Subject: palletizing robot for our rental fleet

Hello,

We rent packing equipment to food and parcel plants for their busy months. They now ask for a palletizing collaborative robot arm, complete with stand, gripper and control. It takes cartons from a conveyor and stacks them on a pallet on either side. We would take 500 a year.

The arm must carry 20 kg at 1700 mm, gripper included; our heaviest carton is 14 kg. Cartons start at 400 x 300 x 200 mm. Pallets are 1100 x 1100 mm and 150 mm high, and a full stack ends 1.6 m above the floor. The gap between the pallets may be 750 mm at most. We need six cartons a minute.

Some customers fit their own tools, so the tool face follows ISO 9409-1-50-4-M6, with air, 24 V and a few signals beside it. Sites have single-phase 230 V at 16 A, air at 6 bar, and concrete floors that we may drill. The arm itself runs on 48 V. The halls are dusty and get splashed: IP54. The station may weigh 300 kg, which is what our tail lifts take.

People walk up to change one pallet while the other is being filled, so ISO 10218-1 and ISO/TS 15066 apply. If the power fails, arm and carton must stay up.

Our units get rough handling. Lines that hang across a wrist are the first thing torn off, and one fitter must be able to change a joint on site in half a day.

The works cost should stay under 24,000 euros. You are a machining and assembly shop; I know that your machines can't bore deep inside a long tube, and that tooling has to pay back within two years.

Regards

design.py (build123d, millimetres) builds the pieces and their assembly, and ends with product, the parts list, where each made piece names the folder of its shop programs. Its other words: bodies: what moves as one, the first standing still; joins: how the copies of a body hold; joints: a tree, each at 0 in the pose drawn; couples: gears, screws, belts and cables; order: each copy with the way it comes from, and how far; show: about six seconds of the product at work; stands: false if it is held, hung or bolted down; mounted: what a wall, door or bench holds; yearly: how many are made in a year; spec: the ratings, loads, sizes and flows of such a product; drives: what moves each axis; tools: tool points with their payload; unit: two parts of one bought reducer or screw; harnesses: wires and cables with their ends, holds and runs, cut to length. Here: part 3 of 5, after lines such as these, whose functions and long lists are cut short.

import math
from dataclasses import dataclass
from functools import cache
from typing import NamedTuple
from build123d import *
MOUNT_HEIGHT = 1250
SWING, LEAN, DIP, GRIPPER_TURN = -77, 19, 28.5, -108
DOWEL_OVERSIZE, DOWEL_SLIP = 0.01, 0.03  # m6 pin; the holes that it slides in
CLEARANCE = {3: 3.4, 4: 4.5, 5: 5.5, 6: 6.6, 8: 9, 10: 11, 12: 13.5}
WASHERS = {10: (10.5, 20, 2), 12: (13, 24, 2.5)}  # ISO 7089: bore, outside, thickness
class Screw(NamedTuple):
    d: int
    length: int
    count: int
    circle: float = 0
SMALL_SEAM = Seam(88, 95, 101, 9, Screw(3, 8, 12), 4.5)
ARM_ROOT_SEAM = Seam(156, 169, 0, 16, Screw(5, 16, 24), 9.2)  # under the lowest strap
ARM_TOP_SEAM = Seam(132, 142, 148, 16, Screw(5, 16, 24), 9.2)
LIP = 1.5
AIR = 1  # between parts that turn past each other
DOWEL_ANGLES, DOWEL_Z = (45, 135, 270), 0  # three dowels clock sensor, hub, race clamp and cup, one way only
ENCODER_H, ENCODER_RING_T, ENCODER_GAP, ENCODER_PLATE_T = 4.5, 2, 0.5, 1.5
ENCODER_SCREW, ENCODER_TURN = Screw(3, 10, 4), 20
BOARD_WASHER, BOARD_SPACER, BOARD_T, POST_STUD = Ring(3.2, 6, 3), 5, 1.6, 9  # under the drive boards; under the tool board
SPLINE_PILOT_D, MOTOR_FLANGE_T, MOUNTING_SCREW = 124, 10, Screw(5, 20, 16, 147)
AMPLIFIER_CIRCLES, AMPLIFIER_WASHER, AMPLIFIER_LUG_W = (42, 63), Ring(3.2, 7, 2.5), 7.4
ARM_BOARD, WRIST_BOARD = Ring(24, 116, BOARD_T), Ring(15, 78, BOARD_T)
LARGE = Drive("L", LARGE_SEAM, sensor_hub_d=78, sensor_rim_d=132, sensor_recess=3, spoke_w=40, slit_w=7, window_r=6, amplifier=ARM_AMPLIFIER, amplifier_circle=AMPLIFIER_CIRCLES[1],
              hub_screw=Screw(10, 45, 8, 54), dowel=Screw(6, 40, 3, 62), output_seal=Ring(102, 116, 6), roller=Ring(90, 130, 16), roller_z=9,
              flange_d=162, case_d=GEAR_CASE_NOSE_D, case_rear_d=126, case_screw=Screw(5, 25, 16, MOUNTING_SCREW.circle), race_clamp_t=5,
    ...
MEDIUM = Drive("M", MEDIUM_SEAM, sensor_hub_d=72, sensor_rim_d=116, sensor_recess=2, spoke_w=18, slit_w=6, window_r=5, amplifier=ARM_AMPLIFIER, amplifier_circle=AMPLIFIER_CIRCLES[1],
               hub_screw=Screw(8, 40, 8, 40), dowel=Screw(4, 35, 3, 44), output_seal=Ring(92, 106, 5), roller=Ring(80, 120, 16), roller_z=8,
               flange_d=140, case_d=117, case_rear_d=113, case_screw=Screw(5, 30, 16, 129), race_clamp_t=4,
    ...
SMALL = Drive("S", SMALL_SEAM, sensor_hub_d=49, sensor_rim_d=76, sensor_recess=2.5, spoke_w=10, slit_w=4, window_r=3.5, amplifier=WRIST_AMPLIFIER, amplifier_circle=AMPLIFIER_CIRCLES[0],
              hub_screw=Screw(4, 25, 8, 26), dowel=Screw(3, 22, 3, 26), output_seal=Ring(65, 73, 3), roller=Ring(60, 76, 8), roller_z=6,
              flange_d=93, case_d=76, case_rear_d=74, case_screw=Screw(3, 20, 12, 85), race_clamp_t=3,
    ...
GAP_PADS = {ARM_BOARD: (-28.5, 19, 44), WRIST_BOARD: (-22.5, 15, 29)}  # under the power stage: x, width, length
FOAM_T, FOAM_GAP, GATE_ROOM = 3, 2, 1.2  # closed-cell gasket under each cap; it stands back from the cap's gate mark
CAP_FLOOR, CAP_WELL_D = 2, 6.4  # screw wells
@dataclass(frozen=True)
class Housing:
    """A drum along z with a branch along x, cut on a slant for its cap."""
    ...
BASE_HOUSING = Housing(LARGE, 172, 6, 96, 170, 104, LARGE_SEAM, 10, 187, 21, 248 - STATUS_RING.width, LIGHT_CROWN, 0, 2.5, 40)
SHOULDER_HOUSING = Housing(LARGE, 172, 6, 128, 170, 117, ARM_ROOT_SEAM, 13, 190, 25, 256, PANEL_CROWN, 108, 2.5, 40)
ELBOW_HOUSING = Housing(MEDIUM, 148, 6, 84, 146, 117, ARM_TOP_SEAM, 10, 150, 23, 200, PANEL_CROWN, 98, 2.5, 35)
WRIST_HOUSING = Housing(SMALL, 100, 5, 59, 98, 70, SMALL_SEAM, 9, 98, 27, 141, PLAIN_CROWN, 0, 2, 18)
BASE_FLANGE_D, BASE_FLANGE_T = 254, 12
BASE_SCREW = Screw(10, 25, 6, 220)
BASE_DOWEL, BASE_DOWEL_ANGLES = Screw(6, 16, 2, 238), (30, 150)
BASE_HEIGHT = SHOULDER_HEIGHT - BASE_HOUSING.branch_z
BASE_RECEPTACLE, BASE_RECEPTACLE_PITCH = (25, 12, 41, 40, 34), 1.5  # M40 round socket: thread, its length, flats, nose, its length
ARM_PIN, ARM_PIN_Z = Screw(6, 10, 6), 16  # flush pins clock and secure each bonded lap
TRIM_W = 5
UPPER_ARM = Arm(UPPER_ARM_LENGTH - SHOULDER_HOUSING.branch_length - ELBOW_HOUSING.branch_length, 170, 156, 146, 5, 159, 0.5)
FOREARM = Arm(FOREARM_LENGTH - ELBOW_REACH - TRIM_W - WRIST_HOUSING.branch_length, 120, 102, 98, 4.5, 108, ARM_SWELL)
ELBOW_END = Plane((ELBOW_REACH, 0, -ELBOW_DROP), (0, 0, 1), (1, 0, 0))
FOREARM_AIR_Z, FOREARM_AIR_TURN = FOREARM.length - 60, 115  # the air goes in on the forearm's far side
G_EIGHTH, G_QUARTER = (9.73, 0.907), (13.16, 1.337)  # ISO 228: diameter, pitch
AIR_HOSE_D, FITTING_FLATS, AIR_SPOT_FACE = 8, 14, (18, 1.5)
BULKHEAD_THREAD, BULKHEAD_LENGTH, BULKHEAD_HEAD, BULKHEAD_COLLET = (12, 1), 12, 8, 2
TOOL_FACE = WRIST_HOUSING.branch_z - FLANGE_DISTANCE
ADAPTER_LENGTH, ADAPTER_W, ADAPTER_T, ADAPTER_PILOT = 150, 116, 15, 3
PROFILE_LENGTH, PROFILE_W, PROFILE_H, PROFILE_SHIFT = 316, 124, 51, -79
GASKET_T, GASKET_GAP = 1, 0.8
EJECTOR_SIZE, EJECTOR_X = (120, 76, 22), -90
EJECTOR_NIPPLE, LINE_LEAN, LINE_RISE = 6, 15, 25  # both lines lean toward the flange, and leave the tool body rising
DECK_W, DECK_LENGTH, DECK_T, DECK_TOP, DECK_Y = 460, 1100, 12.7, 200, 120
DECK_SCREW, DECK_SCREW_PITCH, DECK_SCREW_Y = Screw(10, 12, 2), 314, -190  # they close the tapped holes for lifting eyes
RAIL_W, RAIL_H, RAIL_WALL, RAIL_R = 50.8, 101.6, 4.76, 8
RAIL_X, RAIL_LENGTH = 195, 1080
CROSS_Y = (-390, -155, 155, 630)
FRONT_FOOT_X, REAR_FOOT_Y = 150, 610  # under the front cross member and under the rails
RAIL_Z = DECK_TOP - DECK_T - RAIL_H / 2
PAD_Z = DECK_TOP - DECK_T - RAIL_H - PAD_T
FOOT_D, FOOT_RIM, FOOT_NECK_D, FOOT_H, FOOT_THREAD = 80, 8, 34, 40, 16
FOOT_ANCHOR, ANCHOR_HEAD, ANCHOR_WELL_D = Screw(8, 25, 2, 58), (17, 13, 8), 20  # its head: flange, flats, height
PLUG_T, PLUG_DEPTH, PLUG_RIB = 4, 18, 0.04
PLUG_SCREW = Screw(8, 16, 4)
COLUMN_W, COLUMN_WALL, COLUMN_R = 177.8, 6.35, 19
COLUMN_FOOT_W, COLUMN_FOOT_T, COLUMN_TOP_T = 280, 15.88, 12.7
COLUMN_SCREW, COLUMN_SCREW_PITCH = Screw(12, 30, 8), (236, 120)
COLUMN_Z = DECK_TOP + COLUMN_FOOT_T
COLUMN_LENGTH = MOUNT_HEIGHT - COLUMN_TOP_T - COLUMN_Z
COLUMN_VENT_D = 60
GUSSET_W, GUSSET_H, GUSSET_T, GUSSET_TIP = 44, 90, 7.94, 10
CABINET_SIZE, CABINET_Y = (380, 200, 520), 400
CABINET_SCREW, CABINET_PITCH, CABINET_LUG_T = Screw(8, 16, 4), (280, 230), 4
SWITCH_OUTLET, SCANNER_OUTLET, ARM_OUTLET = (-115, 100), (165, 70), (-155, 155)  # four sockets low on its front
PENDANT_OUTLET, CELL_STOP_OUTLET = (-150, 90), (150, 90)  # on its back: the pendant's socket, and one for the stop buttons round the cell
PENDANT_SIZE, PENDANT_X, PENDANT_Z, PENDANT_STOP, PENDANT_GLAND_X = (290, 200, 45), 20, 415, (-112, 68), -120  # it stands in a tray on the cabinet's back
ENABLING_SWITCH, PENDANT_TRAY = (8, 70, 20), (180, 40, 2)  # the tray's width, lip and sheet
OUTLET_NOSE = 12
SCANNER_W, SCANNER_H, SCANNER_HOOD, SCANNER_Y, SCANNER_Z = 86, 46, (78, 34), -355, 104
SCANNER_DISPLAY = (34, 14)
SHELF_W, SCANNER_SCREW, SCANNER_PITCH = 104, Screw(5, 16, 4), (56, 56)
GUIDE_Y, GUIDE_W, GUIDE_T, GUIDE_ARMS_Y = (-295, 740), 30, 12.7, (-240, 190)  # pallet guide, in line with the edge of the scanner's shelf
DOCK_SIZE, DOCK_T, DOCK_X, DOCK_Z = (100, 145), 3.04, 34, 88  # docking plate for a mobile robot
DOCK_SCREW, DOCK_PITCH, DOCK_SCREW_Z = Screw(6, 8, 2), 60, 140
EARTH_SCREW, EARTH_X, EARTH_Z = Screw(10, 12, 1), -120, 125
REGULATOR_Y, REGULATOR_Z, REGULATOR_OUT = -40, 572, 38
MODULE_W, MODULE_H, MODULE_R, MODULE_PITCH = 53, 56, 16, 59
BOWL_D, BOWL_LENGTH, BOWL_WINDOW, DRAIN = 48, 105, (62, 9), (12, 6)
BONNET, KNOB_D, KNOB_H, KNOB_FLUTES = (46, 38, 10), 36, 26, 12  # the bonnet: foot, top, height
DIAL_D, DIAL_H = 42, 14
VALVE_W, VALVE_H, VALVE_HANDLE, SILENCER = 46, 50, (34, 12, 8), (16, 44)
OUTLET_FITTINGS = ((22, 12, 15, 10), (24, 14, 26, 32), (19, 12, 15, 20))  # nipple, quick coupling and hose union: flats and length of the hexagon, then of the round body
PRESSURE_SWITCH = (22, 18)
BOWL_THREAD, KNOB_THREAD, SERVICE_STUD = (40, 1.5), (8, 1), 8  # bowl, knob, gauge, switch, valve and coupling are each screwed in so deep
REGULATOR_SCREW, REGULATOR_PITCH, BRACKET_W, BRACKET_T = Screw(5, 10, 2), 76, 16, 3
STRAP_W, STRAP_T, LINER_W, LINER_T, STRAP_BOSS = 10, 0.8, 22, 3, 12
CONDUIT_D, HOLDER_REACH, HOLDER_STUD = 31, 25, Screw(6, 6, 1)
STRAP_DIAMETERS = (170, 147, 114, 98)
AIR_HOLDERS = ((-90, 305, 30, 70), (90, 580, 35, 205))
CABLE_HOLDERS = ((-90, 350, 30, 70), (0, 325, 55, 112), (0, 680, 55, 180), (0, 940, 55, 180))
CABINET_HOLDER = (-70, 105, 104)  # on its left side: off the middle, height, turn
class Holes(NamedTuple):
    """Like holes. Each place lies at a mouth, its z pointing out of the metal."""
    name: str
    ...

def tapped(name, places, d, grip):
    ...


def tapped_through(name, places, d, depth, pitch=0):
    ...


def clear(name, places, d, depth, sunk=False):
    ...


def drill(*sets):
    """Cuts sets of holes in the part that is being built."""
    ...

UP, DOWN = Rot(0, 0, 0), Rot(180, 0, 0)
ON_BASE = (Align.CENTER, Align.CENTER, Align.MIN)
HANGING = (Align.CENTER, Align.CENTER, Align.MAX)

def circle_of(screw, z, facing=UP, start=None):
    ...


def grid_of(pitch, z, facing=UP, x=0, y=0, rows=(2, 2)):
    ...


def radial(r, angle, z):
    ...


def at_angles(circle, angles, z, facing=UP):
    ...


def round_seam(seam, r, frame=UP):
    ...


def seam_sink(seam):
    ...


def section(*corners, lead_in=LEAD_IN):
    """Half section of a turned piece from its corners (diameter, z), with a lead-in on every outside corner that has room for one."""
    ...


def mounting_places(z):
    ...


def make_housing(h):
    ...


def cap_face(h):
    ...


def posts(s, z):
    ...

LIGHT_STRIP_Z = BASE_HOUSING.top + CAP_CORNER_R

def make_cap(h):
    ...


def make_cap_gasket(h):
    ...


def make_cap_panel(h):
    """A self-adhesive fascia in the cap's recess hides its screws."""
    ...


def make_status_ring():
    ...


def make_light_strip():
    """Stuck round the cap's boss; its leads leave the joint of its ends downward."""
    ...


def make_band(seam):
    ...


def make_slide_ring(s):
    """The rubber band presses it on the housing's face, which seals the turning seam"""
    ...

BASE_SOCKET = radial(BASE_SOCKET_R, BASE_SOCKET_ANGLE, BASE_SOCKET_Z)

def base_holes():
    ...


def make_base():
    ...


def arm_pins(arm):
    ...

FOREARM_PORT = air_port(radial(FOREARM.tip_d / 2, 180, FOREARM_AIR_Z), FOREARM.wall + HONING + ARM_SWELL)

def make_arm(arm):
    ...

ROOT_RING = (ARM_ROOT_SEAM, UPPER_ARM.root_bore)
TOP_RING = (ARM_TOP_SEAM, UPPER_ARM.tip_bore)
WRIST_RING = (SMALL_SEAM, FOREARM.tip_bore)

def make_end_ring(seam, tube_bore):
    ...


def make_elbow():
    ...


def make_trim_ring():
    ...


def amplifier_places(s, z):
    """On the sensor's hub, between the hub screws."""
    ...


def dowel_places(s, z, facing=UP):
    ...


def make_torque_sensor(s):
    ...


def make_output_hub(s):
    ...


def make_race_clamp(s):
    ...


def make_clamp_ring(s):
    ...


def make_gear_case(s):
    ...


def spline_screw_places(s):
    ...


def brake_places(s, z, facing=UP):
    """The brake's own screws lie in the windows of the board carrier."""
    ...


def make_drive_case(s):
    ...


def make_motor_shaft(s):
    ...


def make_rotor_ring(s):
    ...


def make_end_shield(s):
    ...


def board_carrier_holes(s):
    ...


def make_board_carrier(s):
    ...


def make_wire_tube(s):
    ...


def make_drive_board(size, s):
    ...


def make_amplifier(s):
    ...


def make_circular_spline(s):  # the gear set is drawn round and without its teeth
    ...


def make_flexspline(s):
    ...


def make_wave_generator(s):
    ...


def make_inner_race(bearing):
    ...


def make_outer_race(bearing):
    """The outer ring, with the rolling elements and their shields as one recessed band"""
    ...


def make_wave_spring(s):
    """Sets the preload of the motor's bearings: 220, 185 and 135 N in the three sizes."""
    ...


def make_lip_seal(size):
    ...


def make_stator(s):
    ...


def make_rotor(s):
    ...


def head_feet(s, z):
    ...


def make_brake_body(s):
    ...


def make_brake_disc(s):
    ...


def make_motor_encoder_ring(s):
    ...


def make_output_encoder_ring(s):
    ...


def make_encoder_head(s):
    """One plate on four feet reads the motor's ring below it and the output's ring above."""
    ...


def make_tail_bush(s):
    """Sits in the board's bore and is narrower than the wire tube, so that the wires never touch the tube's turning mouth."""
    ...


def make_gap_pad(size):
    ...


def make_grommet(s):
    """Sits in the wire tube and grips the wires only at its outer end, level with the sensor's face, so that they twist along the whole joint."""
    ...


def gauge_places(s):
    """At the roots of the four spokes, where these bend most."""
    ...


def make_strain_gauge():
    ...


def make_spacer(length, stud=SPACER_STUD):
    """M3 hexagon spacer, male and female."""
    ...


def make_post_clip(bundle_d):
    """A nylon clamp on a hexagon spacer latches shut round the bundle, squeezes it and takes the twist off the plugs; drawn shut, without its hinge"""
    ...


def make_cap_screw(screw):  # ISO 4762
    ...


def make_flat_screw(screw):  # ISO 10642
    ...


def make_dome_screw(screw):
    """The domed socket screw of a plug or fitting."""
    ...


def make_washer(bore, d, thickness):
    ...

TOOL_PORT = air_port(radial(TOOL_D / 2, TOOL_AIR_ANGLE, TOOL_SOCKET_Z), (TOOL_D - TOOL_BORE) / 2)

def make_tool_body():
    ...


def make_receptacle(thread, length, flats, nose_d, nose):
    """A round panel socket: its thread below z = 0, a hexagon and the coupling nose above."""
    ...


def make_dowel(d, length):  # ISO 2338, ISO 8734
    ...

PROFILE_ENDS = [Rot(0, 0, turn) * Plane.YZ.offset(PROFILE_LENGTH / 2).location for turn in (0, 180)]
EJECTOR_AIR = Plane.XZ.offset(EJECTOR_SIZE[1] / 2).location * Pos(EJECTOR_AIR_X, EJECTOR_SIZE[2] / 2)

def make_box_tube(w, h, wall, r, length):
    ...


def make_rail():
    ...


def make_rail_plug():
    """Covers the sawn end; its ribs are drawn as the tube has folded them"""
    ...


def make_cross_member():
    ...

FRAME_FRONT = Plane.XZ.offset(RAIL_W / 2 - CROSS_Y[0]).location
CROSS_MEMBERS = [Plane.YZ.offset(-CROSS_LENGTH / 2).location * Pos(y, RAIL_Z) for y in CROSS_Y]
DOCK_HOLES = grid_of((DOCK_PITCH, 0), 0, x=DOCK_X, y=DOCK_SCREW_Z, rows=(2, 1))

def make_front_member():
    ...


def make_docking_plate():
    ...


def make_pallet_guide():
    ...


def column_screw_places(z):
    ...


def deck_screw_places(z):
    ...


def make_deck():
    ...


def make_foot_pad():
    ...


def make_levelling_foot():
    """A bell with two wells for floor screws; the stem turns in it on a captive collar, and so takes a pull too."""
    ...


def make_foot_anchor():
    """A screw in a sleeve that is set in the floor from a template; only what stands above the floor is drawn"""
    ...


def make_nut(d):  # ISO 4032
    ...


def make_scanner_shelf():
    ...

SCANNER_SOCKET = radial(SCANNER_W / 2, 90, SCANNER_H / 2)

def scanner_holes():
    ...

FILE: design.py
@cache
def make_scanner():
    with BuildPart() as scanner:
        with BuildSketch():
            RectangleRounded(SCANNER_W, SCANNER_W, 24)
        extrude(amount=SCANNER_H)
        chamfer(scanner.edges().group_by(Axis.Z)[-1], 3)
        with BuildSketch(Plane.XZ.offset(SCANNER_W / 2)):
            with Locations((0, SCANNER_H - SCANNER_DISPLAY[1])):
                RectangleRounded(*SCANNER_DISPLAY, 2)
        extrude(amount=-1.5, mode=Mode.SUBTRACT)
        with Locations(SCANNER_SOCKET):  # M12
            Cylinder(6, OUTLET_NOSE, align=ON_BASE)
        drill(scanner_holes())
    return scanner.part


@cache
def make_scanner_hood():
    d, height = SCANNER_HOOD
    with BuildPart() as hood:
        revolve(section((0, 0), (d - 14, 0), (d, height - 8), (d, height - 2), (d - 4, height), (0, height), lead_in=0), Axis.Z)
    return hood.part


REGULATOR = Plane((-COLUMN_W / 2, REGULATOR_Y, REGULATOR_Z), (0, -1, 0), (-1, 0, 0)).location
REGULATOR_HOLES = grid_of((0, REGULATOR_PITCH), 0, x=-MODULE_PITCH / 2, rows=(1, 2))
COLUMN_HOLDER_PLACES = [radial(COLUMN_W / 2, side, z) * Pos(0, off) * Rot(0, 0, turn) for side, z, off, turn in AIR_HOLDERS + CABLE_HOLDERS]


def column_holes():
    foot = Pos(0, 0, -COLUMN_Z)
    return (tapped_through("regulator screws", [foot * REGULATOR * p for p in REGULATOR_HOLES], REGULATOR_SCREW.d, COLUMN_WALL),
            tapped_through("conduit holders", [foot * p for p in COLUMN_HOLDER_PLACES], HOLDER_STUD.d, COLUMN_WALL))


@cache
def make_column():
    with BuildPart() as column:
        add(make_box_tube(COLUMN_W, COLUMN_W, COLUMN_WALL, COLUMN_R, COLUMN_LENGTH))
        drill(*column_holes())
    return column.part


def column_foot_outline():
    with BuildSketch() as outline:
        RectangleRounded(COLUMN_FOOT_W, COLUMN_FOOT_W, 20)
        Circle(COLUMN_VENT_D / 2, mode=Mode.SUBTRACT)
        with Locations(*column_screw_places(0)):
            Circle(7.25, mode=Mode.SUBTRACT)
    return outline.sketch


@cache
def make_column_foot():
    with BuildPart() as plate:
        extrude(column_foot_outline(), COLUMN_FOOT_T)
    return plate.part


def column_top_outline():
    with BuildSketch() as outline:
        Circle(BASE_FLANGE_D / 2)
        Circle(COLUMN_VENT_D / 2, mode=Mode.SUBTRACT)
    return outline.sketch


def column_top_holes():
    return (tapped_through("mounting bolts", circle_of(BASE_SCREW, COLUMN_TOP_T, start=0), BASE_SCREW.d, COLUMN_TOP_T),
            Holes("dowels", at_angles(BASE_DOWEL.circle, BASE_DOWEL_ANGLES, COLUMN_TOP_T), BASE_DOWEL.d, COLUMN_TOP_T, through=True, reamed=True))


@cache
def make_column_top():
    with BuildPart() as plate:
        extrude(column_top_outline(), COLUMN_TOP_T)
        drill(*column_top_holes())
    return plate.part


def gusset_outline():
    with BuildSketch() as outline:
        Polygon((GUSSET_TIP, 0), (GUSSET_W, 0), (GUSSET_W, GUSSET_TIP), (GUSSET_TIP, GUSSET_H), (0, GUSSET_H), (0, GUSSET_TIP), align=None)
    return outline.sketch


@cache
def make_gusset():
    with BuildPart() as gusset:
        extrude(gusset_outline(), GUSSET_T)
    return gusset.part


CABINET_FRONT = Plane.XZ.offset(CABINET_SIZE[1] / 2)
STOP_BUTTON = CABINET_FRONT.location * Pos(-10, 355)
SWITCH_SOCKET, ARM_SOCKET = (CABINET_FRONT.location * Pos(*outlet) for outlet in (SWITCH_OUTLET, ARM_OUTLET))
SAFETY_SOCKETS = [CABINET_FRONT.location * Pos(side * SCANNER_OUTLET[0], SCANNER_OUTLET[1]) for side in (-1, 1)]
CABINET_THREAD = tapped("conduit holder", [Pos(0, CABINET_HOLDER[0]) * radial(CABINET_SIZE[0] / 2, 180, CABINET_HOLDER[1]) * Rot(0, 0, CABINET_HOLDER[2])], HOLDER_STUD.d, HOLDER_STUD.length)
CABINET_BACK = Rot(0, 0, 180) * CABINET_FRONT.location
PENDANT_SOCKET, CELL_STOP_SOCKET = CABINET_BACK * Pos(*PENDANT_OUTLET), CABINET_BACK * Pos(*CELL_STOP_OUTLET)
PENDANT = CABINET_BACK * Pos(PENDANT_X, PENDANT_Z)
PENDANT_GLAND = Plane.XZ.offset(PENDANT_SIZE[1] / 2).location * Pos(PENDANT_GLAND_X, PENDANT_SIZE[2] / 2)


@cache
def make_cabinet():
    width, depth, height = CABINET_SIZE
    with BuildPart() as cabinet:
        Box(width, depth, height, align=ON_BASE)
        fillet(cabinet.edges().filter_by(Axis.Y), 6)
        Box(width - 60, depth + 60, CABINET_LUG_T, align=ON_BASE)
        with BuildSketch(CABINET_FRONT):  # the gap round the door, and its display
            with Locations((0, 375)):
                RectangleRounded(width - 24, 266, 6)
                RectangleRounded(width - 30, 260, 3, mode=Mode.SUBTRACT)
            with Locations((55, 430)):
                Rectangle(105, 75)
        extrude(amount=-3, mode=Mode.SUBTRACT)
        with Locations(PENDANT * Pos(0, -PENDANT_SIZE[1] / 2)):
            tray_w, lip, sheet = PENDANT_TRAY
            Box(tray_w, sheet, PENDANT_SIZE[2] + AIR + sheet, align=(Align.CENTER, Align.MAX, Align.MIN))
            with Locations((0, 0, PENDANT_SIZE[2] + AIR)):
                Box(tray_w, lip, sheet, align=(Align.CENTER, Align.MIN, Align.MIN))
        for socket, d in (*((socket, 12) for socket in (SWITCH_SOCKET, CELL_STOP_SOCKET, *SAFETY_SOCKETS)), (PENDANT_SOCKET, 17), (ARM_SOCKET, 40)):  # M12, M17 and M40 sockets
            with Locations(socket):
                Cylinder(d / 2, OUTLET_NOSE, align=ON_BASE)
        with Locations((0, depth / 2, 80)):  # IEC 60320 C20 mains inlet
            Box(30, 20, 22, align=(Align.CENTER, Align.MAX, Align.CENTER), mode=Mode.SUBTRACT)
        with Locations(STOP_BUTTON):
            Hole(11, 30)
        drill(clear("cabinet screws", grid_of(CABINET_PITCH, CABINET_LUG_T), CABINET_SCREW.d, CABINET_LUG_T), CABINET_THREAD)
    return cabinet.part


@cache
def make_stop_button():
    with BuildPart() as button:
        revolve(section((0, -28), (22, -28), (22, 0), (34, 0), (34, 12), (50, 14), (50, 22), (36, 28), (0, 29), lead_in=0), Axis.Z)
    return button.part


@cache
def make_pendant():
    """Lies on its back; the hand that holds it presses the enabling switch on its edge."""
    width, height, thickness = PENDANT_SIZE
    with BuildPart() as pendant:
        with BuildSketch():
            RectangleRounded(width, height, 15)
        extrude(amount=thickness)
        fillet(pendant.edges().group_by(Axis.Z)[-1], 4)
        with Locations((25, 0, thickness)):
            Box(width - 80, height - 50, 2, mode=Mode.SUBTRACT)
        with Locations((width / 2, 0, thickness / 2)):
            Box(*ENABLING_SWITCH)
        with Locations(PENDANT_GLAND):
            Cylinder(10, OUTLET_NOSE, align=ON_BASE)
        with Locations((*PENDANT_STOP, thickness)):
            Hole(11, 30)
    return pendant.part


# ================================================================ air service unit; its origin is the regulator's middle, and the air flows along y
AIR_UNIT = Pos(-COLUMN_W / 2 - REGULATOR_OUT, REGULATOR_Y, REGULATOR_Z)
ALONG_FLOW = Rot(-90, 0, 0)

VALVE_Y = MODULE_PITCH + (VALVE_W - MODULE_W) / 2
VALVE_PORT, VALVE_OUTLET = (Pos(0, VALVE_Y + side * VALVE_W / 2) * ALONG_FLOW for side in (-1, 1))
BOWL_PORT, SWITCH_PORT = (Pos(0, y, -MODULE_H / 2) * DOWN for y in (-MODULE_PITCH, 0))
DIAL_PORT, KNOB_PORT = radial(MODULE_W / 2, 180, 0), Pos(0, 0, MODULE_H / 2 + BONNET[2])
OUTLET_LENGTH = sum(hexagon + body for _, hexagon, _, body in OUTLET_FITTINGS)


def air_module(width, height):
    with BuildPart() as module:
        with BuildSketch():
            RectangleRounded(width, width, MODULE_R * width / MODULE_W)
        extrude(amount=height / 2, both=True)
        fillet(module.edges().filter_by(Plane.XY), 5)
    return module.part


def service_port(name, places, thread):
    return tapped_through(name, places, thread[0], SERVICE_STUD + 2, thread[1])


def regulator_ports():
    return (service_port("bowl", [BOWL_PORT], BOWL_THREAD), service_port("adjusting spindle", [KNOB_PORT], KNOB_THREAD),
            service_port("gauge and switch", [DIAL_PORT, SWITCH_PORT], G_EIGHTH), service_port("valve", [VALVE_PORT], G_QUARTER))


def valve_port():
    return service_port("coupling", [Pos(0, -VALVE_Y) * VALVE_OUTLET], G_QUARTER)


@cache
def make_regulator():
    """Filter head and regulator body with a spacer behind each; the rear one is also the wall bracket."""
    with BuildPart() as unit:
        with Locations((0, -MODULE_PITCH), (0, 0)):
            add(air_module(MODULE_W, MODULE_H))
        with Locations((0, 0, MODULE_H / 2 - 2)):
            Cone(BONNET[0] / 2, BONNET[1] / 2, BONNET[2] + 2, align=ON_BASE)
        with BuildSketch(*[Plane.XZ.offset(side * MODULE_PITCH / 2) for side in (-1, 1)]):
            RectangleRounded(VALVE_W, VALVE_H, 12)
        extrude(amount=(MODULE_PITCH - MODULE_W) / 2, both=True)
        with Locations((REGULATOR_OUT, MODULE_PITCH / 2)):
            Box(REGULATOR_OUT, MODULE_PITCH - MODULE_W, VALVE_H / 2, align=(Align.MAX, Align.CENTER, Align.CENTER))
        with BuildSketch(Plane.YZ.offset(REGULATOR_OUT)):
            with Locations((MODULE_PITCH / 2, 0)):
                SlotCenterToCenter(REGULATOR_PITCH, BRACKET_W, rotation=90)
                with GridLocations(0, REGULATOR_PITCH, 1, 2):
                    Circle(CLEARANCE[REGULATOR_SCREW.d] / 2, mode=Mode.SUBTRACT)
        extrude(amount=-BRACKET_T)
        with Locations(Plane.XZ.offset(MODULE_PITCH + MODULE_W / 2)):  # G1/4 inlet for shop air
            CounterBoreHole(AIR_HOSE_D / 2, G_QUARTER[0] / 2, 12)
        drill(*regulator_ports())
    return unit.part


@cache
def make_filter_bowl():
    """A guard with four sight slots, its locking collar, and the drain cock."""
    with BuildPart() as bowl:
        Cylinder(BOWL_D / 2, BOWL_LENGTH, align=ON_BASE)
        fillet(bowl.edges().sort_by(Axis.Z)[-1], 12)
        Cylinder(BOWL_D / 2 + 2, 10, align=ON_BASE)
        Cylinder(DRAIN[0] / 2, BOWL_LENGTH + DRAIN[1], align=ON_BASE)
        Cylinder(BOWL_THREAD[0] / 2, SERVICE_STUD, align=HANGING)
        with BuildSketch(*[radial(BOWL_D / 2, 90 * k, BOWL_LENGTH / 2) for k in range(4)]):
            SlotOverall(*BOWL_WINDOW)
        extrude(amount=-2, mode=Mode.SUBTRACT)
    return bowl.part


@cache
def make_regulator_knob():
    with BuildPart() as knob:
        Cylinder(KNOB_D / 2, KNOB_H, align=ON_BASE)
        fillet(knob.edges().sort_by(Axis.Z)[-1], 4)
        with Locations((0, 0, 6)), PolarLocations(KNOB_D / 2 + 1, KNOB_FLUTES, 15):
            Cylinder(2.5, KNOB_H, align=ON_BASE, mode=Mode.SUBTRACT)
        Cylinder(KNOB_THREAD[0] / 2, SERVICE_STUD, align=HANGING)
    return knob.part


@cache
def make_pressure_gauge():
    """Its dial lies behind the glass"""
    with BuildPart() as gauge:
        revolve(section((0, 0), (DIAL_D / 2, 0), (DIAL_D, 3), (DIAL_D, DIAL_H), (DIAL_D - 5, DIAL_H), (DIAL_D - 5, DIAL_H - 2), (0, DIAL_H - 2), lead_in=0.8), Axis.Z)
        Cylinder(G_EIGHTH[0] / 2, SERVICE_STUD, align=HANGING)
    return gauge.part


@cache
def make_shut_off_valve():
    """With its swivel nipple, its flat handle, and the silencer through which it vents the line."""
    with BuildPart() as valve:
        add(air_module(VALVE_W, VALVE_H))
        with BuildSketch(Plane.XY.offset(VALVE_H / 2)):
            SlotOverall(*VALVE_HANDLE[:2], rotation=90)
        extrude(amount=VALVE_HANDLE[2], taper=10)
        with BuildSketch(Plane.XY.offset(-VALVE_H / 2)):
            RegularPolygon(SILENCER[0] / 2 + 1.5, 6, major_radius=False)
        extrude(amount=-8)
        Cylinder(SILENCER[0] / 2, VALVE_H / 2 + SILENCER[1], align=HANGING)
        fillet(valve.edges().sort_by(Axis.Z)[0], 3)
        with Locations(ALONG_FLOW):
            Cylinder(G_QUARTER[0] / 2, VALVE_W / 2 + SERVICE_STUD, align=HANGING)
            Hole(AIR_HOSE_D / 2)
        drill(valve_port())
    return valve.part


@cache
def make_outlet_coupling():
    with BuildPart() as coupling:
        z = 0
        for flats, hexagon, d, body in OUTLET_FITTINGS:
            with BuildSketch(Plane.XY.offset(z)):
                RegularPolygon(flats / 2, 6, major_radius=False)
            extrude(amount=hexagon)
            with Locations((0, 0, z + hexagon)):
                Cylinder(d / 2, body, align=ON_BASE)
            chamfer(coupling.edges().sort_by(Axis.Z)[-1], 1.5)
            z += hexagon + body
        Cylinder(G_QUARTER[0] / 2, SERVICE_STUD, align=HANGING)
        Hole(AIR_HOSE_D / 2 - 1)
    return coupling.part


@cache
def make_pressure_switch():
    with BuildPart() as switch:
        Cylinder(PRESSURE_SWITCH[0] / 2, PRESSURE_SWITCH[1], align=ON_BASE)
        chamfer(switch.edges().sort_by(Axis.Z)[-1], 5)
        Cylinder(G_EIGHTH[0] / 2, SERVICE_STUD, align=HANGING)
    return switch.part


# ================================================================ straps
@cache
def make_strap(d):
    """Steel band with an M6 boss on +x; its draw bolt on -x is drawn in one with it"""
    r = d / 2 + LINER_T
    with BuildPart() as strap:
        Cylinder(r + STRAP_T, STRAP_W)
        with Locations(radial(r, 0, 0)):
            Cylinder(STRAP_W / 2 - 0.2, 3, align=ON_BASE)
        with Locations(radial(r + 3, 0, 0)):
            Cylinder(7, STRAP_BOSS - 3, align=ON_BASE)
        with Locations((-r - 6, 12), (-r - 6, -12)):
            Box(16, 6, STRAP_W)
        with Locations((-r - 8, 0)):
            Cylinder(3, 50, rotation=(90, 0, 0))
        with Locations((-r - 8, 18)):
            Cylinder(4.8, 6, rotation=(90, 0, 0))
        Cylinder(r, STRAP_W, mode=Mode.SUBTRACT)
        drill(strap_holes(d))
    return strap.part


def strap_holes(d):
    return tapped_through("conduit holder", [radial(d / 2 + LINER_T + STRAP_BOSS, 0, 0)], HOLDER_STUD.d, HOLDER_STUD.length + 2)


@cache
def make_strap_liner(d):
    bore, bed, lip, edge, band = d - 1, d + 2 * LINER_T, d + 2 * (LINER_T + STRAP_T), LINER_W / 2, STRAP_W / 2
    with BuildPart() as liner:
        revolve(section((bore, -edge), (lip, -edge), (lip, -band), (bed, -band), (bed, band), (lip, band), (lip, edge), (bore, edge), lead_in=0), Axis.Z)
    return liner.part


@cache
def make_conduit_holder():
    """A ring on a steel M6 stud, for a conduit along x; drawn shut, without its hinge"""
    with BuildPart() as holder:
        Cylinder(7, HOLDER_REACH, align=ON_BASE)
        Cylinder(HOLDER_STUD.d / 2, HOLDER_STUD.length, align=HANGING)
        with Locations((0, 0, HOLDER_REACH + CONDUIT_D / 2)):
            Box(12, 10, 14, align=ON_BASE)
        with Locations(Pos(0, 0, HOLDER_REACH) * Rot(0, 90, 0)):
            Cylinder(CONDUIT_D / 2 + 4, 16)
            Cylinder(CONDUIT_D / 2, 16, mode=Mode.SUBTRACT)
    return holder.part


class Joint(NamedTuple):
    name: str
    housing: Housing
    number: int  # among the joints of its size
    case: Location  # housing, stator and boards
    output: Location  # flexspline, hub and torque sensor
    case_link: str
    output_link: str

    drive = property(lambda j: j.housing.drive)


ELBOW_BEND = 90 + DIP - LEAN
OUTPUT_1 = Pos(0, 0, MOUNT_HEIGHT + BASE_HEIGHT)
CASE_1 = OUTPUT_1 * Rot(0, 0, SWING - 90)
OUTPUT_2 = CASE_1 * BASE_HOUSING.branch_end.location
CASE_2 = OUTPUT_2 * Rot(0, 0, 180 - LEAN)
ARM_ROOT = CASE_2 * SHOULDER_HOUSING.branch_end.location
ARM_TOP = ARM_ROOT * Pos(0, 0, UPPER_ARM.length) * DOWN
CASE_3 = ARM_TOP * ELBOW_HOUSING.branch_end.location.inverse()
OUTPUT_3 = CASE_3 * Rot(0, 0, 180 - ELBOW_BEND)
FOREARM_ROOT = OUTPUT_3 * ELBOW_END.location * Pos(0, 0, TRIM_W)
FOREARM_TIP = FOREARM_ROOT * Pos(0, 0, FOREARM.length) * DOWN
CASE_4 = FOREARM_TIP * WRIST_HOUSING.branch_end.location.inverse()
OUTPUT_4 = CASE_4 * Rot(0, 0, 180 - DIP)
CASE_5 = OUTPUT_4 * WRIST_HOUSING.branch_end.location.inverse()
OUTPUT_5 = CASE_5 * Rot(0, 0, 90)
CASE_6 = OUTPUT_5 * WRIST_HOUSING.branch_end.location.inverse()
OUTPUT_6 = CASE_6 * Rot(0, 0, GRIPPER_TURN - SWING - 180)

JOINTS = J1, J2, J3, J4, J5, J6 = (
    Joint("J1", BASE_HOUSING, 0, CASE_1, OUTPUT_1, "shoulder", "stand"),
    Joint("J2", SHOULDER_HOUSING, 1, CASE_2, OUTPUT_2, "upper arm", "shoulder"),
    Joint("J3", ELBOW_HOUSING, 0, CASE_3, OUTPUT_3, "upper arm", "forearm"),
    Joint("J4", WRIST_HOUSING, 0, CASE_4, OUTPUT_4, "forearm", "wrist 1"),
    Joint("J5", WRIST_HOUSING, 1, CASE_5, OUTPUT_5, "wrist 1", "wrist 2"),
    Joint("J6", WRIST_HOUSING, 2, CASE_6, OUTPUT_6, "wrist 2", "tool"),
)
ARM_JOINTS, WRIST_JOINTS = JOINTS[:3], JOINTS[3:]

FLANGE = OUTPUT_6 * Pos(0, 0, TOOL_FACE)
PROFILE = FLANGE * Pos(PROFILE_SHIFT, 0, -ADAPTER_T - PROFILE_H / 2)
END_PLATES = [PROFILE * end * Pos(0, 0, GASKET_GAP) for end in PROFILE_ENDS]
EJECTOR = PROFILE * Pos(EJECTOR_X, 0, PROFILE_H / 2 + GASKET_GAP)
BULKHEADS = [frame * port.places[0] * Pos(0, 0, -AIR_SPOT_FACE[1]) for frame, port in ((FOREARM_ROOT, FOREARM_PORT), (OUTPUT_6, TOOL_PORT))]
AIR_ELBOWS = [*(place * Pos(0, 0, BULKHEAD_HEAD) * Rot(0, 0, turn) for place, turn in zip(BULKHEADS, (FOREARM_AIR_TURN, 90 + LINE_RISE))), EJECTOR * EJECTOR_AIR * Rot(0, 0, 90 - LINE_LEAN)]
SWITCH = AIR_UNIT * SWITCH_PORT
UNDER_GASKET, UNDER_FOAM = Pos(0, 0, -(GASKET_T + GASKET_GAP) / 2), Pos(0, 0, -(FOAM_T + FOAM_GAP) / 2)
STRAPS = (ARM_ROOT * Pos(0, 0, -9) * Rot(0, 0, 85), ARM_ROOT * Pos(0, 0, 578) * Rot(0, 0, 105), FOREARM_ROOT * Pos(0, 0, 76) * Rot(0, 0, 195), FOREARM_ROOT * Pos(0, 0, 482) * Rot(0, 0, 190))
CABINET = Pos(0, CABINET_Y, DECK_TOP)
HOLDERS = [CABINET * CABINET_THREAD.places[0], *COLUMN_HOLDER_PLACES[:len(AIR_HOLDERS)],
           *(strap * strap_holes(d).places[0] for strap, d in zip(STRAPS, STRAP_DIAMETERS)), *COLUMN_HOLDER_PLACES[len(AIR_HOLDERS):]]
RAILS = [Pos(side * RAIL_X, DECK_Y + RAIL_LENGTH / 2, RAIL_Z) * Rot(90, 0, 0) for side in (-1, 1)]
RAIL_ENDS = [rail * end for rail in RAILS for end in (DOWN, Pos(0, 0, RAIL_LENGTH))]
FEET = [foot for side in (-1, 1) for foot in (Pos(side * FRONT_FOOT_X, CROSS_Y[0]) * Rot(0, 0, 90), Pos(side * RAIL_X, REAR_FOOT_Y))]
SCANNERS = [Pos(side * (RAIL_X + (RAIL_W + SHELF_W) / 2), SCANNER_Y, SCANNER_Z) for side in (-1, 1)]  # one for each pallet
GUIDES = [Pos(side * (RAIL_X + RAIL_W / 2), 0, SCANNER_Z - GUSSET_T + GUIDE_T / 2) * Rot(0, 90 - 90 * side, 0) * Pos(0, 0, -GUIDE_T / 2) for side in (-1, 1)]
CAP_SCREW, AMPLIFIER_SCREW = Screw(3, 8, 4), Screw(3, 8, 2)


def in_cases(s, piece, places=(UP,)):
    return [j.case * place * piece for j in JOINTS if j.drive is s for place in places]


def on_outputs(s, piece, places=(UP,)):
    return [j.output * place * piece for j in JOINTS if j.drive is s for place in places]


def ball_places(s):
    return Pos(0, 0, s.ball_z), Pos(0, 0, s.rear_ball_z)


def clip_place(j):
    s = j.drive
    return j.case * posts(s, s.board_top + (13 if s is SMALL else 28))[0]


def amplifier_place(j):
    return j.output * Pos(0, 0, j.drive.sensor_floor - AMPLIFIER_WASHER.width) * DOWN


def pad_place(j):
    s = j.drive
    return j.case * Pos(GAP_PADS[s.board][0], 0, s.carrier_top + BOARD_WASHER.width / 2)


def seam_screws(seam):
    return round_seam(seam, seam.step_d / 2 - seam_sink(seam))


def sunk(holes):
    return [place * Pos(0, 0, -holes.counterbore[1]) for place in holes.places]


def on_washer(screw):
    return Pos(0, 0, WASHERS[screw.d][2])


if __name__ == "__main__":
    assembly = Compound(children=[
        Pos(0, 0, DECK_TOP - DECK_T) * make_deck(),  # Deck-1
        *[rail * make_rail() for rail in RAILS],  # Rail
        *[end * make_rail_plug() for end in RAIL_ENDS],  # Rail plug
        *[end * Pos(0, 0, PLUG_T) * make_dome_screw(PLUG_SCREW) for end in RAIL_ENDS],  # Rail plug spreader
        *[place * make_cap_screw(DECK_SCREW) for place in deck_screw_places(DECK_TOP)],  # Deck screw
        *[scanner * Pos(0, 0, -GUSSET_T) * Rot(0, 0, turn) * make_scanner_shelf() for scanner, turn in zip(SCANNERS, (0, 180))],  # Scanner shelf
        *[scanner * make_scanner() for scanner in SCANNERS],  # Safety scanner
        *[scanner * Pos(0, 0, SCANNER_H) * make_scanner_hood() for scanner in SCANNERS],  # Scanner hood
        *[scanner * place * make_cap_screw(SCANNER_SCREW) for scanner in SCANNERS for place in grid_of(SCANNER_PITCH, -GUSSET_T, DOWN)],  # Scanner screw
        *[place * make_pallet_guide() for place in GUIDES],  # Pallet guide
        CROSS_MEMBERS[0] * make_front_member(),  # Front cross member-1
        *[place * make_cross_member() for place in CROSS_MEMBERS[1:]],  # Cross member
        FRAME_FRONT * make_docking_plate(),  # Docking plate-1
        *[FRAME_FRONT * place * Pos(0, 0, DOCK_T) * make_cap_screw(DOCK_SCREW) for place in DOCK_HOLES],  # Docking screw
        FRAME_FRONT * Pos(EARTH_X, EARTH_Z) * make_washer(*WASHERS[EARTH_SCREW.d]),  # Earth washer-1
        FRAME_FRONT * Pos(EARTH_X, EARTH_Z) * on_washer(EARTH_SCREW) * make_cap_screw(EARTH_SCREW),  # Earth screw-1
        *[foot * Pos(0, 0, PAD_Z) * make_foot_pad() for foot in FEET],  # Foot pad
        *[foot * make_levelling_foot() for foot in FEET],  # Levelling foot
        *[foot * Pos(0, 0, PAD_Z) * DOWN * make_nut(FOOT_THREAD) for foot in FEET],  # Foot nut
        *[foot * place * make_foot_anchor() for foot in FEET for place in circle_of(FOOT_ANCHOR, FOOT_RIM, start=0)],  # Foot anchor
        Pos(0, 0, DECK_TOP) * make_column_foot(),  # Column foot plate-1
        Pos(0, 0, COLUMN_Z) * make_column(),  # Column-1
        *[Rot(0, 0, 90 * k) * Pos(COLUMN_W / 2, GUSSET_T / 2, COLUMN_Z) * Rot(90, 0, 0) * make_gusset() for k in range(4)],  # Gusset
        Pos(0, 0, MOUNT_HEIGHT - COLUMN_TOP_T) * make_column_top(),  # Column top plate-1
        *[place * make_washer(*WASHERS[COLUMN_SCREW.d]) for place in column_screw_places(COLUMN_Z)],  # Column washer
        *[place * on_washer(COLUMN_SCREW) * make_cap_screw(COLUMN_SCREW) for place in column_screw_places(COLUMN_Z)],  # Column screw
        CABINET * make_cabinet(),  # Control cabinet-1
        CABINET * STOP_BUTTON * make_stop_button(),  # Stop button-1
        CABINET * PENDANT * make_pendant(),  # Teach pendant-1
        CABINET * PENDANT * Pos(*PENDANT_STOP, PENDANT_SIZE[2]) * make_stop_button(),  # Pendant stop button-1
        *[CABINET * place * make_cap_screw(CABINET_SCREW) for place in grid_of(CABINET_PITCH, CABINET_LUG_T)],  # Cabinet screw
        AIR_UNIT * make_regulator(),  # Filter regulator-1
        AIR_UNIT * BOWL_PORT * make_filter_bowl(),  # Filter bowl-1
        AIR_UNIT * KNOB_PORT * make_regulator_knob(),  # Regulator knob-1
        AIR_UNIT * DIAL_PORT * make_pressure_gauge(),  # Pressure gauge-1
        AIR_UNIT * Pos(0, VALVE_Y) * make_shut_off_valve(),  # Shut-off valve-1
        AIR_UNIT * VALVE_OUTLET * make_outlet_coupling(),  # Outlet coupling-1
        SWITCH * make_pressure_switch(),  # Pressure switch-1
        *[REGULATOR * place * Pos(0, 0, BRACKET_T) * make_cap_screw(REGULATOR_SCREW) for place in REGULATOR_HOLES],  # Regulator screw

        Pos(0, 0, MOUNT_HEIGHT) * make_base(),  # Base-1
        *[place * make_dowel(*BASE_DOWEL[:2]) for place in at_angles(BASE_DOWEL.circle, BASE_DOWEL_ANGLES, MOUNT_HEIGHT - BASE_DOWEL.length / 2)],  # Base dowel
        *[Pos(0, 0, MOUNT_HEIGHT) * place * make_washer(*WASHERS[BASE_SCREW.d]) for place in sunk(base_holes()[0])],  # Base washer
        *[Pos(0, 0, MOUNT_HEIGHT) * place * on_washer(BASE_SCREW) * make_cap_screw(BASE_SCREW) for place in sunk(base_holes()[0])],  # Base bolt
        Pos(0, 0, MOUNT_HEIGHT) * BASE_SOCKET * make_receptacle(*BASE_RECEPTACLE),  # Base socket-1
        CASE_1 * make_housing(BASE_HOUSING),  # J1 housing-1
        CASE_1 * make_cap(BASE_HOUSING),  # J1 cap-1
        CASE_1 * BASE_HOUSING.cap_rim.location * UNDER_FOAM * make_cap_gasket(BASE_HOUSING),  # J1 cap gasket-1
        CASE_1 * Pos(0, 0, BASE_HOUSING.top) * make_status_ring(),  # Status light ring-1
        CASE_1 * Pos(0, 0, LIGHT_STRIP_Z) * make_light_strip(),  # Light strip-1
        CASE_2 * make_housing(SHOULDER_HOUSING),  # J2 housing-1
        CASE_2 * make_cap(SHOULDER_HOUSING),  # J2 cap-1
        CASE_2 * Pos(0, 0, cap_face(SHOULDER_HOUSING)) * make_cap_panel(SHOULDER_HOUSING),  # J2 cap panel-1
        CASE_2 * SHOULDER_HOUSING.cap_rim.location * UNDER_FOAM * make_cap_gasket(SHOULDER_HOUSING),  # J2 cap gasket-1
        ARM_ROOT * make_arm(UPPER_ARM),  # Upper arm-1
        ARM_ROOT * make_end_ring(*ROOT_RING),  # Upper arm root ring-1
        ARM_TOP * make_end_ring(*TOP_RING),  # Upper arm top ring-1
        *[end * place * make_flat_screw(seam.screw) for end, seam in ((ARM_ROOT, ARM_ROOT_SEAM), (ARM_TOP, ARM_TOP_SEAM)) for place in seam_screws(seam)],  # Upper arm screw
        ARM_TOP * make_band(ARM_TOP_SEAM),  # Upper arm band-1
        CASE_3 * make_housing(ELBOW_HOUSING),  # J3 housing-1
        CASE_3 * make_cap(ELBOW_HOUSING),  # J3 cap-1
        CASE_3 * Pos(0, 0, cap_face(ELBOW_HOUSING)) * make_cap_panel(ELBOW_HOUSING),  # J3 cap panel-1
        CASE_3 * ELBOW_HOUSING.cap_rim.location * UNDER_FOAM * make_cap_gasket(ELBOW_HOUSING),  # J3 cap gasket-1
        OUTPUT_3 * make_elbow(),  # Elbow bend-1
        FOREARM_ROOT * Pos(0, 0, -TRIM_W) * make_trim_ring(),  # Trim ring-1
        FOREARM_ROOT * make_arm(FOREARM),  # Forearm-1
        FOREARM_TIP * make_end_ring(*WRIST_RING),  # Forearm end ring-1
        *[FOREARM_TIP * place * make_flat_screw(SMALL_SEAM.screw) for place in seam_screws(SMALL_SEAM)],  # Forearm screw
        *[root * place * make_dowel(*ARM_PIN[:2]) for root, arm in ((ARM_ROOT, UPPER_ARM), (FOREARM_ROOT, FOREARM)) for place in arm_pins(arm)],  # Arm pin
        *in_cases(SMALL, make_housing(WRIST_HOUSING)),  # Wrist housing
        *in_cases(SMALL, make_cap(WRIST_HOUSING)),  # Wrist cap
        *in_cases(SMALL, make_cap_gasket(WRIST_HOUSING), [WRIST_HOUSING.cap_rim.location * UNDER_FOAM]),  # Wrist cap gasket
        *[j.case * place * make_cap_screw(CAP_SCREW) for j in JOINTS for place in posts(j.drive, j.housing.post_top + CAP_FLOOR)],  # Cap screw

        *on_outputs(LARGE, make_torque_sensor(LARGE)),  # Torque sensor L
        *on_outputs(LARGE, make_output_hub(LARGE)),  # Output hub L
        *on_outputs(LARGE, make_race_clamp(LARGE)),  # Race clamp L
        *on_outputs(LARGE, make_wire_tube(LARGE)),  # Wire tube L
        *on_outputs(LARGE, make_flexspline(LARGE)),  # Flexspline L
        *on_outputs(LARGE, make_inner_race(LARGE.roller), [Pos(0, 0, LARGE.roller_z)]),  # Output bearing inner ring L
        *on_outputs(LARGE, make_washer(*LARGE.shim), [Pos(0, 0, LARGE.shim_z)]),  # Encoder shim L
        *on_outputs(LARGE, make_output_encoder_ring(LARGE)),  # Output encoder ring L
        *on_outputs(LARGE, make_cap_screw(LARGE.hub_screw), circle_of(LARGE.hub_screw, LARGE.hub_screw_z, DOWN)),  # Hub screw L
        *on_outputs(LARGE, make_dowel(LARGE.dowel.d + DOWEL_OVERSIZE, LARGE.dowel.length), dowel_places(LARGE, DOWEL_Z)),  # Hub dowel L
        *on_outputs(LARGE, make_inner_race(LARGE.tail), [Pos(0, 0, LARGE.tail_z)]),  # Tail bearing inner ring L
        *on_outputs(LARGE, make_flat_screw(LARGE.seam.screw), seam_screws(LARGE.seam)),  # Seam screw L
        *on_outputs(LARGE, make_slide_ring(LARGE)),  # Slide ring L
        *on_outputs(LARGE, make_band(LARGE.seam)),  # Seam band L
        *on_outputs(LARGE, make_grommet(LARGE)),  # Grommet L
        *in_cases(LARGE, make_drive_case(LARGE)),  # Drive case L
        *in_cases(LARGE, make_gear_case(LARGE)),  # Gear case L
        *in_cases(LARGE, make_cap_screw(MOUNTING_SCREW), mounting_places(LARGE.flange_z)),  # Mounting screw L
        *in_cases(LARGE, make_clamp_ring(LARGE)),  # Clamp ring L
        *in_cases(LARGE, make_cap_screw(LARGE.case_screw), circle_of(LARGE.case_screw, LARGE.case_screw_z, DOWN)),  # Drive screw L
        *in_cases(LARGE, make_lip_seal(LARGE.output_seal), [Pos(0, 0, AIR)]),  # Output seal L
        *in_cases(LARGE, make_outer_race(LARGE.roller), [Pos(0, 0, LARGE.roller_z)]),  # Output bearing outer ring L
        *in_cases(LARGE, make_circular_spline(LARGE)),  # Circular spline L
        *in_cases(LARGE, make_cap_screw(LARGE.spline_screw), spline_screw_places(LARGE)),  # Spline screw L
        *in_cases(LARGE, make_wave_generator(LARGE)),  # Wave generator L
        *in_cases(LARGE, make_lip_seal(LARGE.shaft_seal), [Pos(0, 0, LARGE.ball_z - LIP) * DOWN]),  # Shaft seal L
        *in_cases(LARGE, make_motor_shaft(LARGE)),  # Motor shaft L
        *in_cases(LARGE, make_inner_race(LARGE.ball), ball_places(LARGE)),  # Motor bearing inner ring L
        *in_cases(LARGE, make_outer_race(LARGE.ball), ball_places(LARGE)),  # Motor bearing outer ring L
        *in_cases(LARGE, make_stator(LARGE)),  # Stator L
        *in_cases(LARGE, make_rotor(LARGE)),  # Rotor L
        *in_cases(LARGE, make_rotor_ring(LARGE)),  # Rotor ring L
        *in_cases(LARGE, make_lip_seal(LARGE.tube_seal), [Pos(0, 0, LARGE.spline_z + LARGE.tube_seal.width) * DOWN]),  # Tube seal L
        *in_cases(LARGE, make_wave_spring(LARGE)),  # Wave spring L
        *in_cases(LARGE, make_end_shield(LARGE)),  # End shield L
        *in_cases(LARGE, make_brake_body(LARGE)),  # Brake L
        *in_cases(LARGE, make_brake_disc(LARGE)),  # Brake disc L
        *in_cases(LARGE, make_cap_screw(LARGE.brake_screw), brake_places(LARGE, LARGE.carrier_z)),  # Brake screw L
        *in_cases(LARGE, make_motor_encoder_ring(LARGE)),  # Motor encoder ring L
        *in_cases(LARGE, make_encoder_head(LARGE)),  # Encoder head L
        *in_cases(LARGE, make_board_carrier(LARGE)),  # Board carrier L
        *in_cases(LARGE, make_cap_screw(LARGE.carrier_screw), sunk(board_carrier_holes(LARGE)[0])),  # Carrier screw L
        *in_cases(LARGE, make_outer_race(LARGE.tail), [Pos(0, 0, LARGE.tail_z)]),  # Tail bearing outer ring L
        *in_cases(LARGE, make_tail_bush(LARGE)),  # Tail bush L

        *on_outputs(MEDIUM, make_torque_sensor(MEDIUM)),  # Torque sensor M
        *on_outputs(MEDIUM, make_output_hub(MEDIUM)),  # Output hub M
        *on_outputs(MEDIUM, make_race_clamp(MEDIUM)),  # Race clamp M
        *on_outputs(MEDIUM, make_wire_tube(MEDIUM)),  # Wire tube M
        *on_outputs(MEDIUM, make_flexspline(MEDIUM)),  # Flexspline M
        *on_outputs(MEDIUM, make_inner_race(MEDIUM.roller), [Pos(0, 0, MEDIUM.roller_z)]),  # Output bearing inner ring M
        *on_outputs(MEDIUM, make_washer(*MEDIUM.shim), [Pos(0, 0, MEDIUM.shim_z)]),  # Encoder shim M
        *on_outputs(MEDIUM, make_output_encoder_ring(MEDIUM)),  # Output encoder ring M

        *on_outputs(MEDIUM, make_cap_screw(MEDIUM.hub_screw), circle_of(MEDIUM.hub_screw, MEDIUM.hub_screw_z, DOWN)),  # Hub screw M
        *on_outputs(MEDIUM, make_dowel(MEDIUM.dowel.d + DOWEL_OVERSIZE, MEDIUM.dowel.length), dowel_places(MEDIUM, DOWEL_Z)),  # Hub dowel M
        *on_outputs(MEDIUM, make_inner_race(MEDIUM.tail), [Pos(0, 0, MEDIUM.tail_z)]),  # Tail bearing inner ring M
        *on_outputs(MEDIUM, make_flat_screw(MEDIUM.seam.screw), seam_screws(MEDIUM.seam)),  # Seam screw M
        *on_outputs(MEDIUM, make_slide_ring(MEDIUM)),  # Slide ring M
        *on_outputs(MEDIUM, make_band(MEDIUM.seam)),  # Seam band M
        *on_outputs(MEDIUM, make_grommet(MEDIUM)),  # Grommet M
        *in_cases(MEDIUM, make_drive_case(MEDIUM)),  # Drive case M
        *in_cases(MEDIUM, make_clamp_ring(MEDIUM)),  # Clamp ring M
        *in_cases(MEDIUM, make_cap_screw(MEDIUM.case_screw), circle_of(MEDIUM.case_screw, MEDIUM.case_screw_z, DOWN)),  # Drive screw M
        *in_cases(MEDIUM, make_lip_seal(MEDIUM.output_seal), [Pos(0, 0, AIR)]),  # Output seal M
        *in_cases(MEDIUM, make_outer_race(MEDIUM.roller), [Pos(0, 0, MEDIUM.roller_z)]),  # Output bearing outer ring M
        *in_cases(MEDIUM, make_circular_spline(MEDIUM)),  # Circular spline M
        *in_cases(MEDIUM, make_cap_screw(MEDIUM.spline_screw), spline_screw_places(MEDIUM)),  # Spline screw M
        *in_cases(MEDIUM, make_wave_generator(MEDIUM)),  # Wave generator M
        *in_cases(MEDIUM, make_lip_seal(MEDIUM.shaft_seal), [Pos(0, 0, MEDIUM.ball_z - LIP) * DOWN]),  # Shaft seal M
        *in_cases(MEDIUM, make_motor_shaft(MEDIUM)),  # Motor shaft M
        *in_cases(MEDIUM, make_inner_race(MEDIUM.ball), ball_places(MEDIUM)),  # Motor bearing inner ring M
        *in_cases(MEDIUM, make_outer_race(MEDIUM.ball), ball_places(MEDIUM)),  # Motor bearing outer ring M
        *in_cases(MEDIUM, make_stator(MEDIUM)),  # Stator M
        *in_cases(MEDIUM, make_rotor(MEDIUM)),  # Rotor M
        *in_cases(MEDIUM, make_rotor_ring(MEDIUM)),  # Rotor ring M
        *in_cases(MEDIUM, make_lip_seal(MEDIUM.tube_seal), [Pos(0, 0, MEDIUM.spline_z + MEDIUM.tube_seal.width) * DOWN]),  # Tube seal M
        *in_cases(MEDIUM, make_wave_spring(MEDIUM)),  # Wave spring M
        *in_cases(MEDIUM, make_end_shield(MEDIUM)),  # End shield M
        *in_cases(MEDIUM, make_brake_body(MEDIUM)),  # Brake M
        *in_cases(MEDIUM, make_brake_disc(MEDIUM)),  # Brake disc M
        *in_cases(MEDIUM, make_cap_screw(MEDIUM.brake_screw), brake_places(MEDIUM, MEDIUM.carrier_z)),  # Brake screw M
        *in_cases(MEDIUM, make_motor_encoder_ring(MEDIUM)),  # Motor encoder ring M
        *in_cases(MEDIUM, make_encoder_head(MEDIUM)),  # Encoder head M
        *in_cases(MEDIUM, make_board_carrier(MEDIUM)),  # Board carrier M
        *in_cases(MEDIUM, make_cap_screw(MEDIUM.carrier_screw), sunk(board_carrier_holes(MEDIUM)[0])),  # Carrier screw M
        *in_cases(MEDIUM, make_outer_race(MEDIUM.tail), [Pos(0, 0, MEDIUM.tail_z)]),  # Tail bearing outer ring M
        *in_cases(MEDIUM, make_tail_bush(MEDIUM)),  # Tail bush M

        *on_outputs(SMALL, make_torque_sensor(SMALL)),  # Torque sensor S
        *on_outputs(SMALL, make_output_hub(SMALL)),  # Output hub S
        *on_outputs(SMALL, make_race_clamp(SMALL)),  # Race clamp S
        *on_outputs(SMALL, make_wire_tube(SMALL)),  # Wire tube S
        *on_outputs(SMALL, make_flexspline(SMALL)),  # Flexspline S
        *on_outputs(SMALL, make_inner_race(SMALL.roller), [Pos(0, 0, SMALL.roller_z)]),  # Output bearing inner ring S
        *on_outputs(SMALL, make_washer(*SMALL.shim), [Pos(0, 0, SMALL.shim_z)]),  # Encoder shim S
        *on_outputs(SMALL, make_output_encoder_ring(SMALL)),  # Output encoder ring S
        *on_outputs(SMALL, make_cap_screw(SMALL.hub_screw), circle_of(SMALL.hub_screw, SMALL.hub_screw_z, DOWN)),  # Hub screw S
        *on_outputs(SMALL, make_dowel(SMALL.dowel.d + DOWEL_OVERSIZE, SMALL.dowel.length), dowel_places(SMALL, DOWEL_Z)),  # Hub dowel S
        *on_outputs(SMALL, make_inner_race(SMALL.tail), [Pos(0, 0, SMALL.tail_z)]),  # Tail bearing inner ring S
        *on_outputs(SMALL, make_flat_screw(SMALL.seam.screw), seam_screws(SMALL.seam)),  # Seam screw S
        *on_outputs(SMALL, make_slide_ring(SMALL)),  # Slide ring S
        *on_outputs(SMALL, make_band(SMALL.seam)),  # Seam band S
        *on_outputs(SMALL, make_grommet(SMALL)),  # Grommet S
        *in_cases(SMALL, make_drive_case(SMALL)),  # Drive case S
        *in_cases(SMALL, make_clamp_ring(SMALL)),  # Clamp ring S
        *in_cases(SMALL, make_cap_screw(SMALL.case_screw), circle_of(SMALL.case_screw, SMALL.case_screw_z, DOWN)),  # Drive screw S
        *in_cases(SMALL, make_lip_seal(SMALL.output_seal), [Pos(0, 0, AIR)]),  # Output seal S
        *in_cases(SMALL, make_outer_race(SMALL.roller), [Pos(0, 0, SMALL.roller_z)]),  # Output bearing outer ring S
        *in_cases(SMALL, make_circular_spline(SMALL)),  # Circular spline S
        *in_cases(SMALL, make_cap_screw(SMALL.spline_screw), spline_screw_places(SMALL)),  # Spline screw S
        *in_cases(SMALL, make_wave_generator(SMALL)),  # Wave generator S
        *in_cases(SMALL, make_lip_seal(SMALL.shaft_seal), [Pos(0, 0, SMALL.ball_z - LIP) * DOWN]),  # Shaft seal S
        *in_cases(SMALL, make_motor_shaft(SMALL)),  # Motor shaft S
        *in_cases(SMALL, make_inner_race(SMALL.ball), ball_places(SMALL)),  # Motor bearing inner ring S
        *in_cases(SMALL, make_outer_race(SMALL.ball), ball_places(SMALL)),  # Motor bearing outer ring S
        *in_cases(SMALL, make_stator(SMALL)),  # Stator S
        *in_cases(SMALL, make_rotor(SMALL)),  # Rotor S
        *in_cases(SMALL, make_rotor_ring(SMALL)),  # Rotor ring S
        *in_cases(SMALL, make_lip_seal(SMALL.tube_seal), [Pos(0, 0, SMALL.spline_z + SMALL.tube_seal.width) * DOWN]),  # Tube seal S
        *in_cases(SMALL, make_wave_spring(SMALL)),  # Wave spring S
        *in_cases(SMALL, make_end_shield(SMALL)),  # End shield S
        *in_cases(SMALL, make_brake_body(SMALL)),  # Brake S
        *in_cases(SMALL, make_brake_disc(SMALL)),  # Brake disc S
        *in_cases(SMALL, make_cap_screw(SMALL.brake_screw), brake_places(SMALL, SMALL.carrier_z)),  # Brake screw S
        *in_cases(SMALL, make_motor_encoder_ring(SMALL)),  # Motor encoder ring S
        *in_cases(SMALL, make_encoder_head(SMALL)),  # Encoder head S
        *in_cases(SMALL, make_board_carrier(SMALL)),  # Board carrier S
        *in_cases(SMALL, make_cap_screw(SMALL.carrier_screw), sunk(board_carrier_holes(SMALL)[0])),  # Carrier screw S
        *in_cases(SMALL, make_outer_race(SMALL.tail), [Pos(0, 0, SMALL.tail_z)]),  # Tail bearing outer ring S
        *in_cases(SMALL, make_tail_bush(SMALL)),  # Tail bush S

        FOREARM_TIP * make_band(SMALL_SEAM),  # Seam band S-4
        *[j.case * place * make_flat_screw(ENCODER_SCREW) for j in JOINTS for place in head_feet(j.drive, j.drive.brake_end + ENCODER_H)],  # Encoder screw
        *[j.case * place * make_washer(*BOARD_WASHER) for j in JOINTS for place in posts(j.drive, j.drive.carrier_top)],  # Board spacer
        *[pad_place(j) * make_gap_pad(ARM_BOARD) for j in ARM_JOINTS],  # Arm gap pad
        *[pad_place(j) * make_gap_pad(WRIST_BOARD) for j in WRIST_JOINTS],  # Wrist gap pad
        *[j.case * Pos(0, 0, j.drive.board_z) * make_drive_board(ARM_BOARD, LARGE) for j in ARM_JOINTS],  # Arm drive board
        *[j.case * Pos(0, 0, j.drive.board_z) * make_drive_board(WRIST_BOARD, SMALL) for j in WRIST_JOINTS],  # Wrist drive board
        *in_cases(LARGE, make_spacer(BASE_HOUSING.post_length, POST_STUD), posts(LARGE, LARGE.board_top)),  # Cap post L
        *in_cases(MEDIUM, make_spacer(ELBOW_HOUSING.post_length, POST_STUD), posts(MEDIUM, MEDIUM.board_top)),  # Cap post M
        *in_cases(SMALL, make_spacer(WRIST_HOUSING.post_length, POST_STUD), posts(SMALL, SMALL.board_top)),  # Cap post S
        *[clip_place(j) * make_post_clip(LARGE.bundle_d) for j in JOINTS[:2]],  # Large post clip
        *[clip_place(j) * make_post_clip(SMALL.bundle_d) for j in JOINTS[2:]],  # Small post clip
        *[amplifier_place(j) * make_amplifier(LARGE) for j in ARM_JOINTS],  # Large torque amplifier
        *[amplifier_place(j) * make_amplifier(SMALL) for j in WRIST_JOINTS],  # Torque amplifier
        *[j.output * place * make_strain_gauge() for j in JOINTS for place in gauge_places(j.drive)],  # Strain gauge
        *[j.output * place * make_washer(*AMPLIFIER_WASHER) for j in JOINTS for place in amplifier_places(j.drive, j.drive.sensor_floor)],  # Amplifier washer
        *[j.output * place * make_cap_screw(AMPLIFIER_SCREW) for j in JOINTS for place in amplifier_places(j.drive, j.drive.sensor_floor - AMPLIFIER_WASHER.width - j.drive.amplifier.width)],  # Amplifier screw

        OUTPUT_6 * make_tool_body(),  # Tool body-1
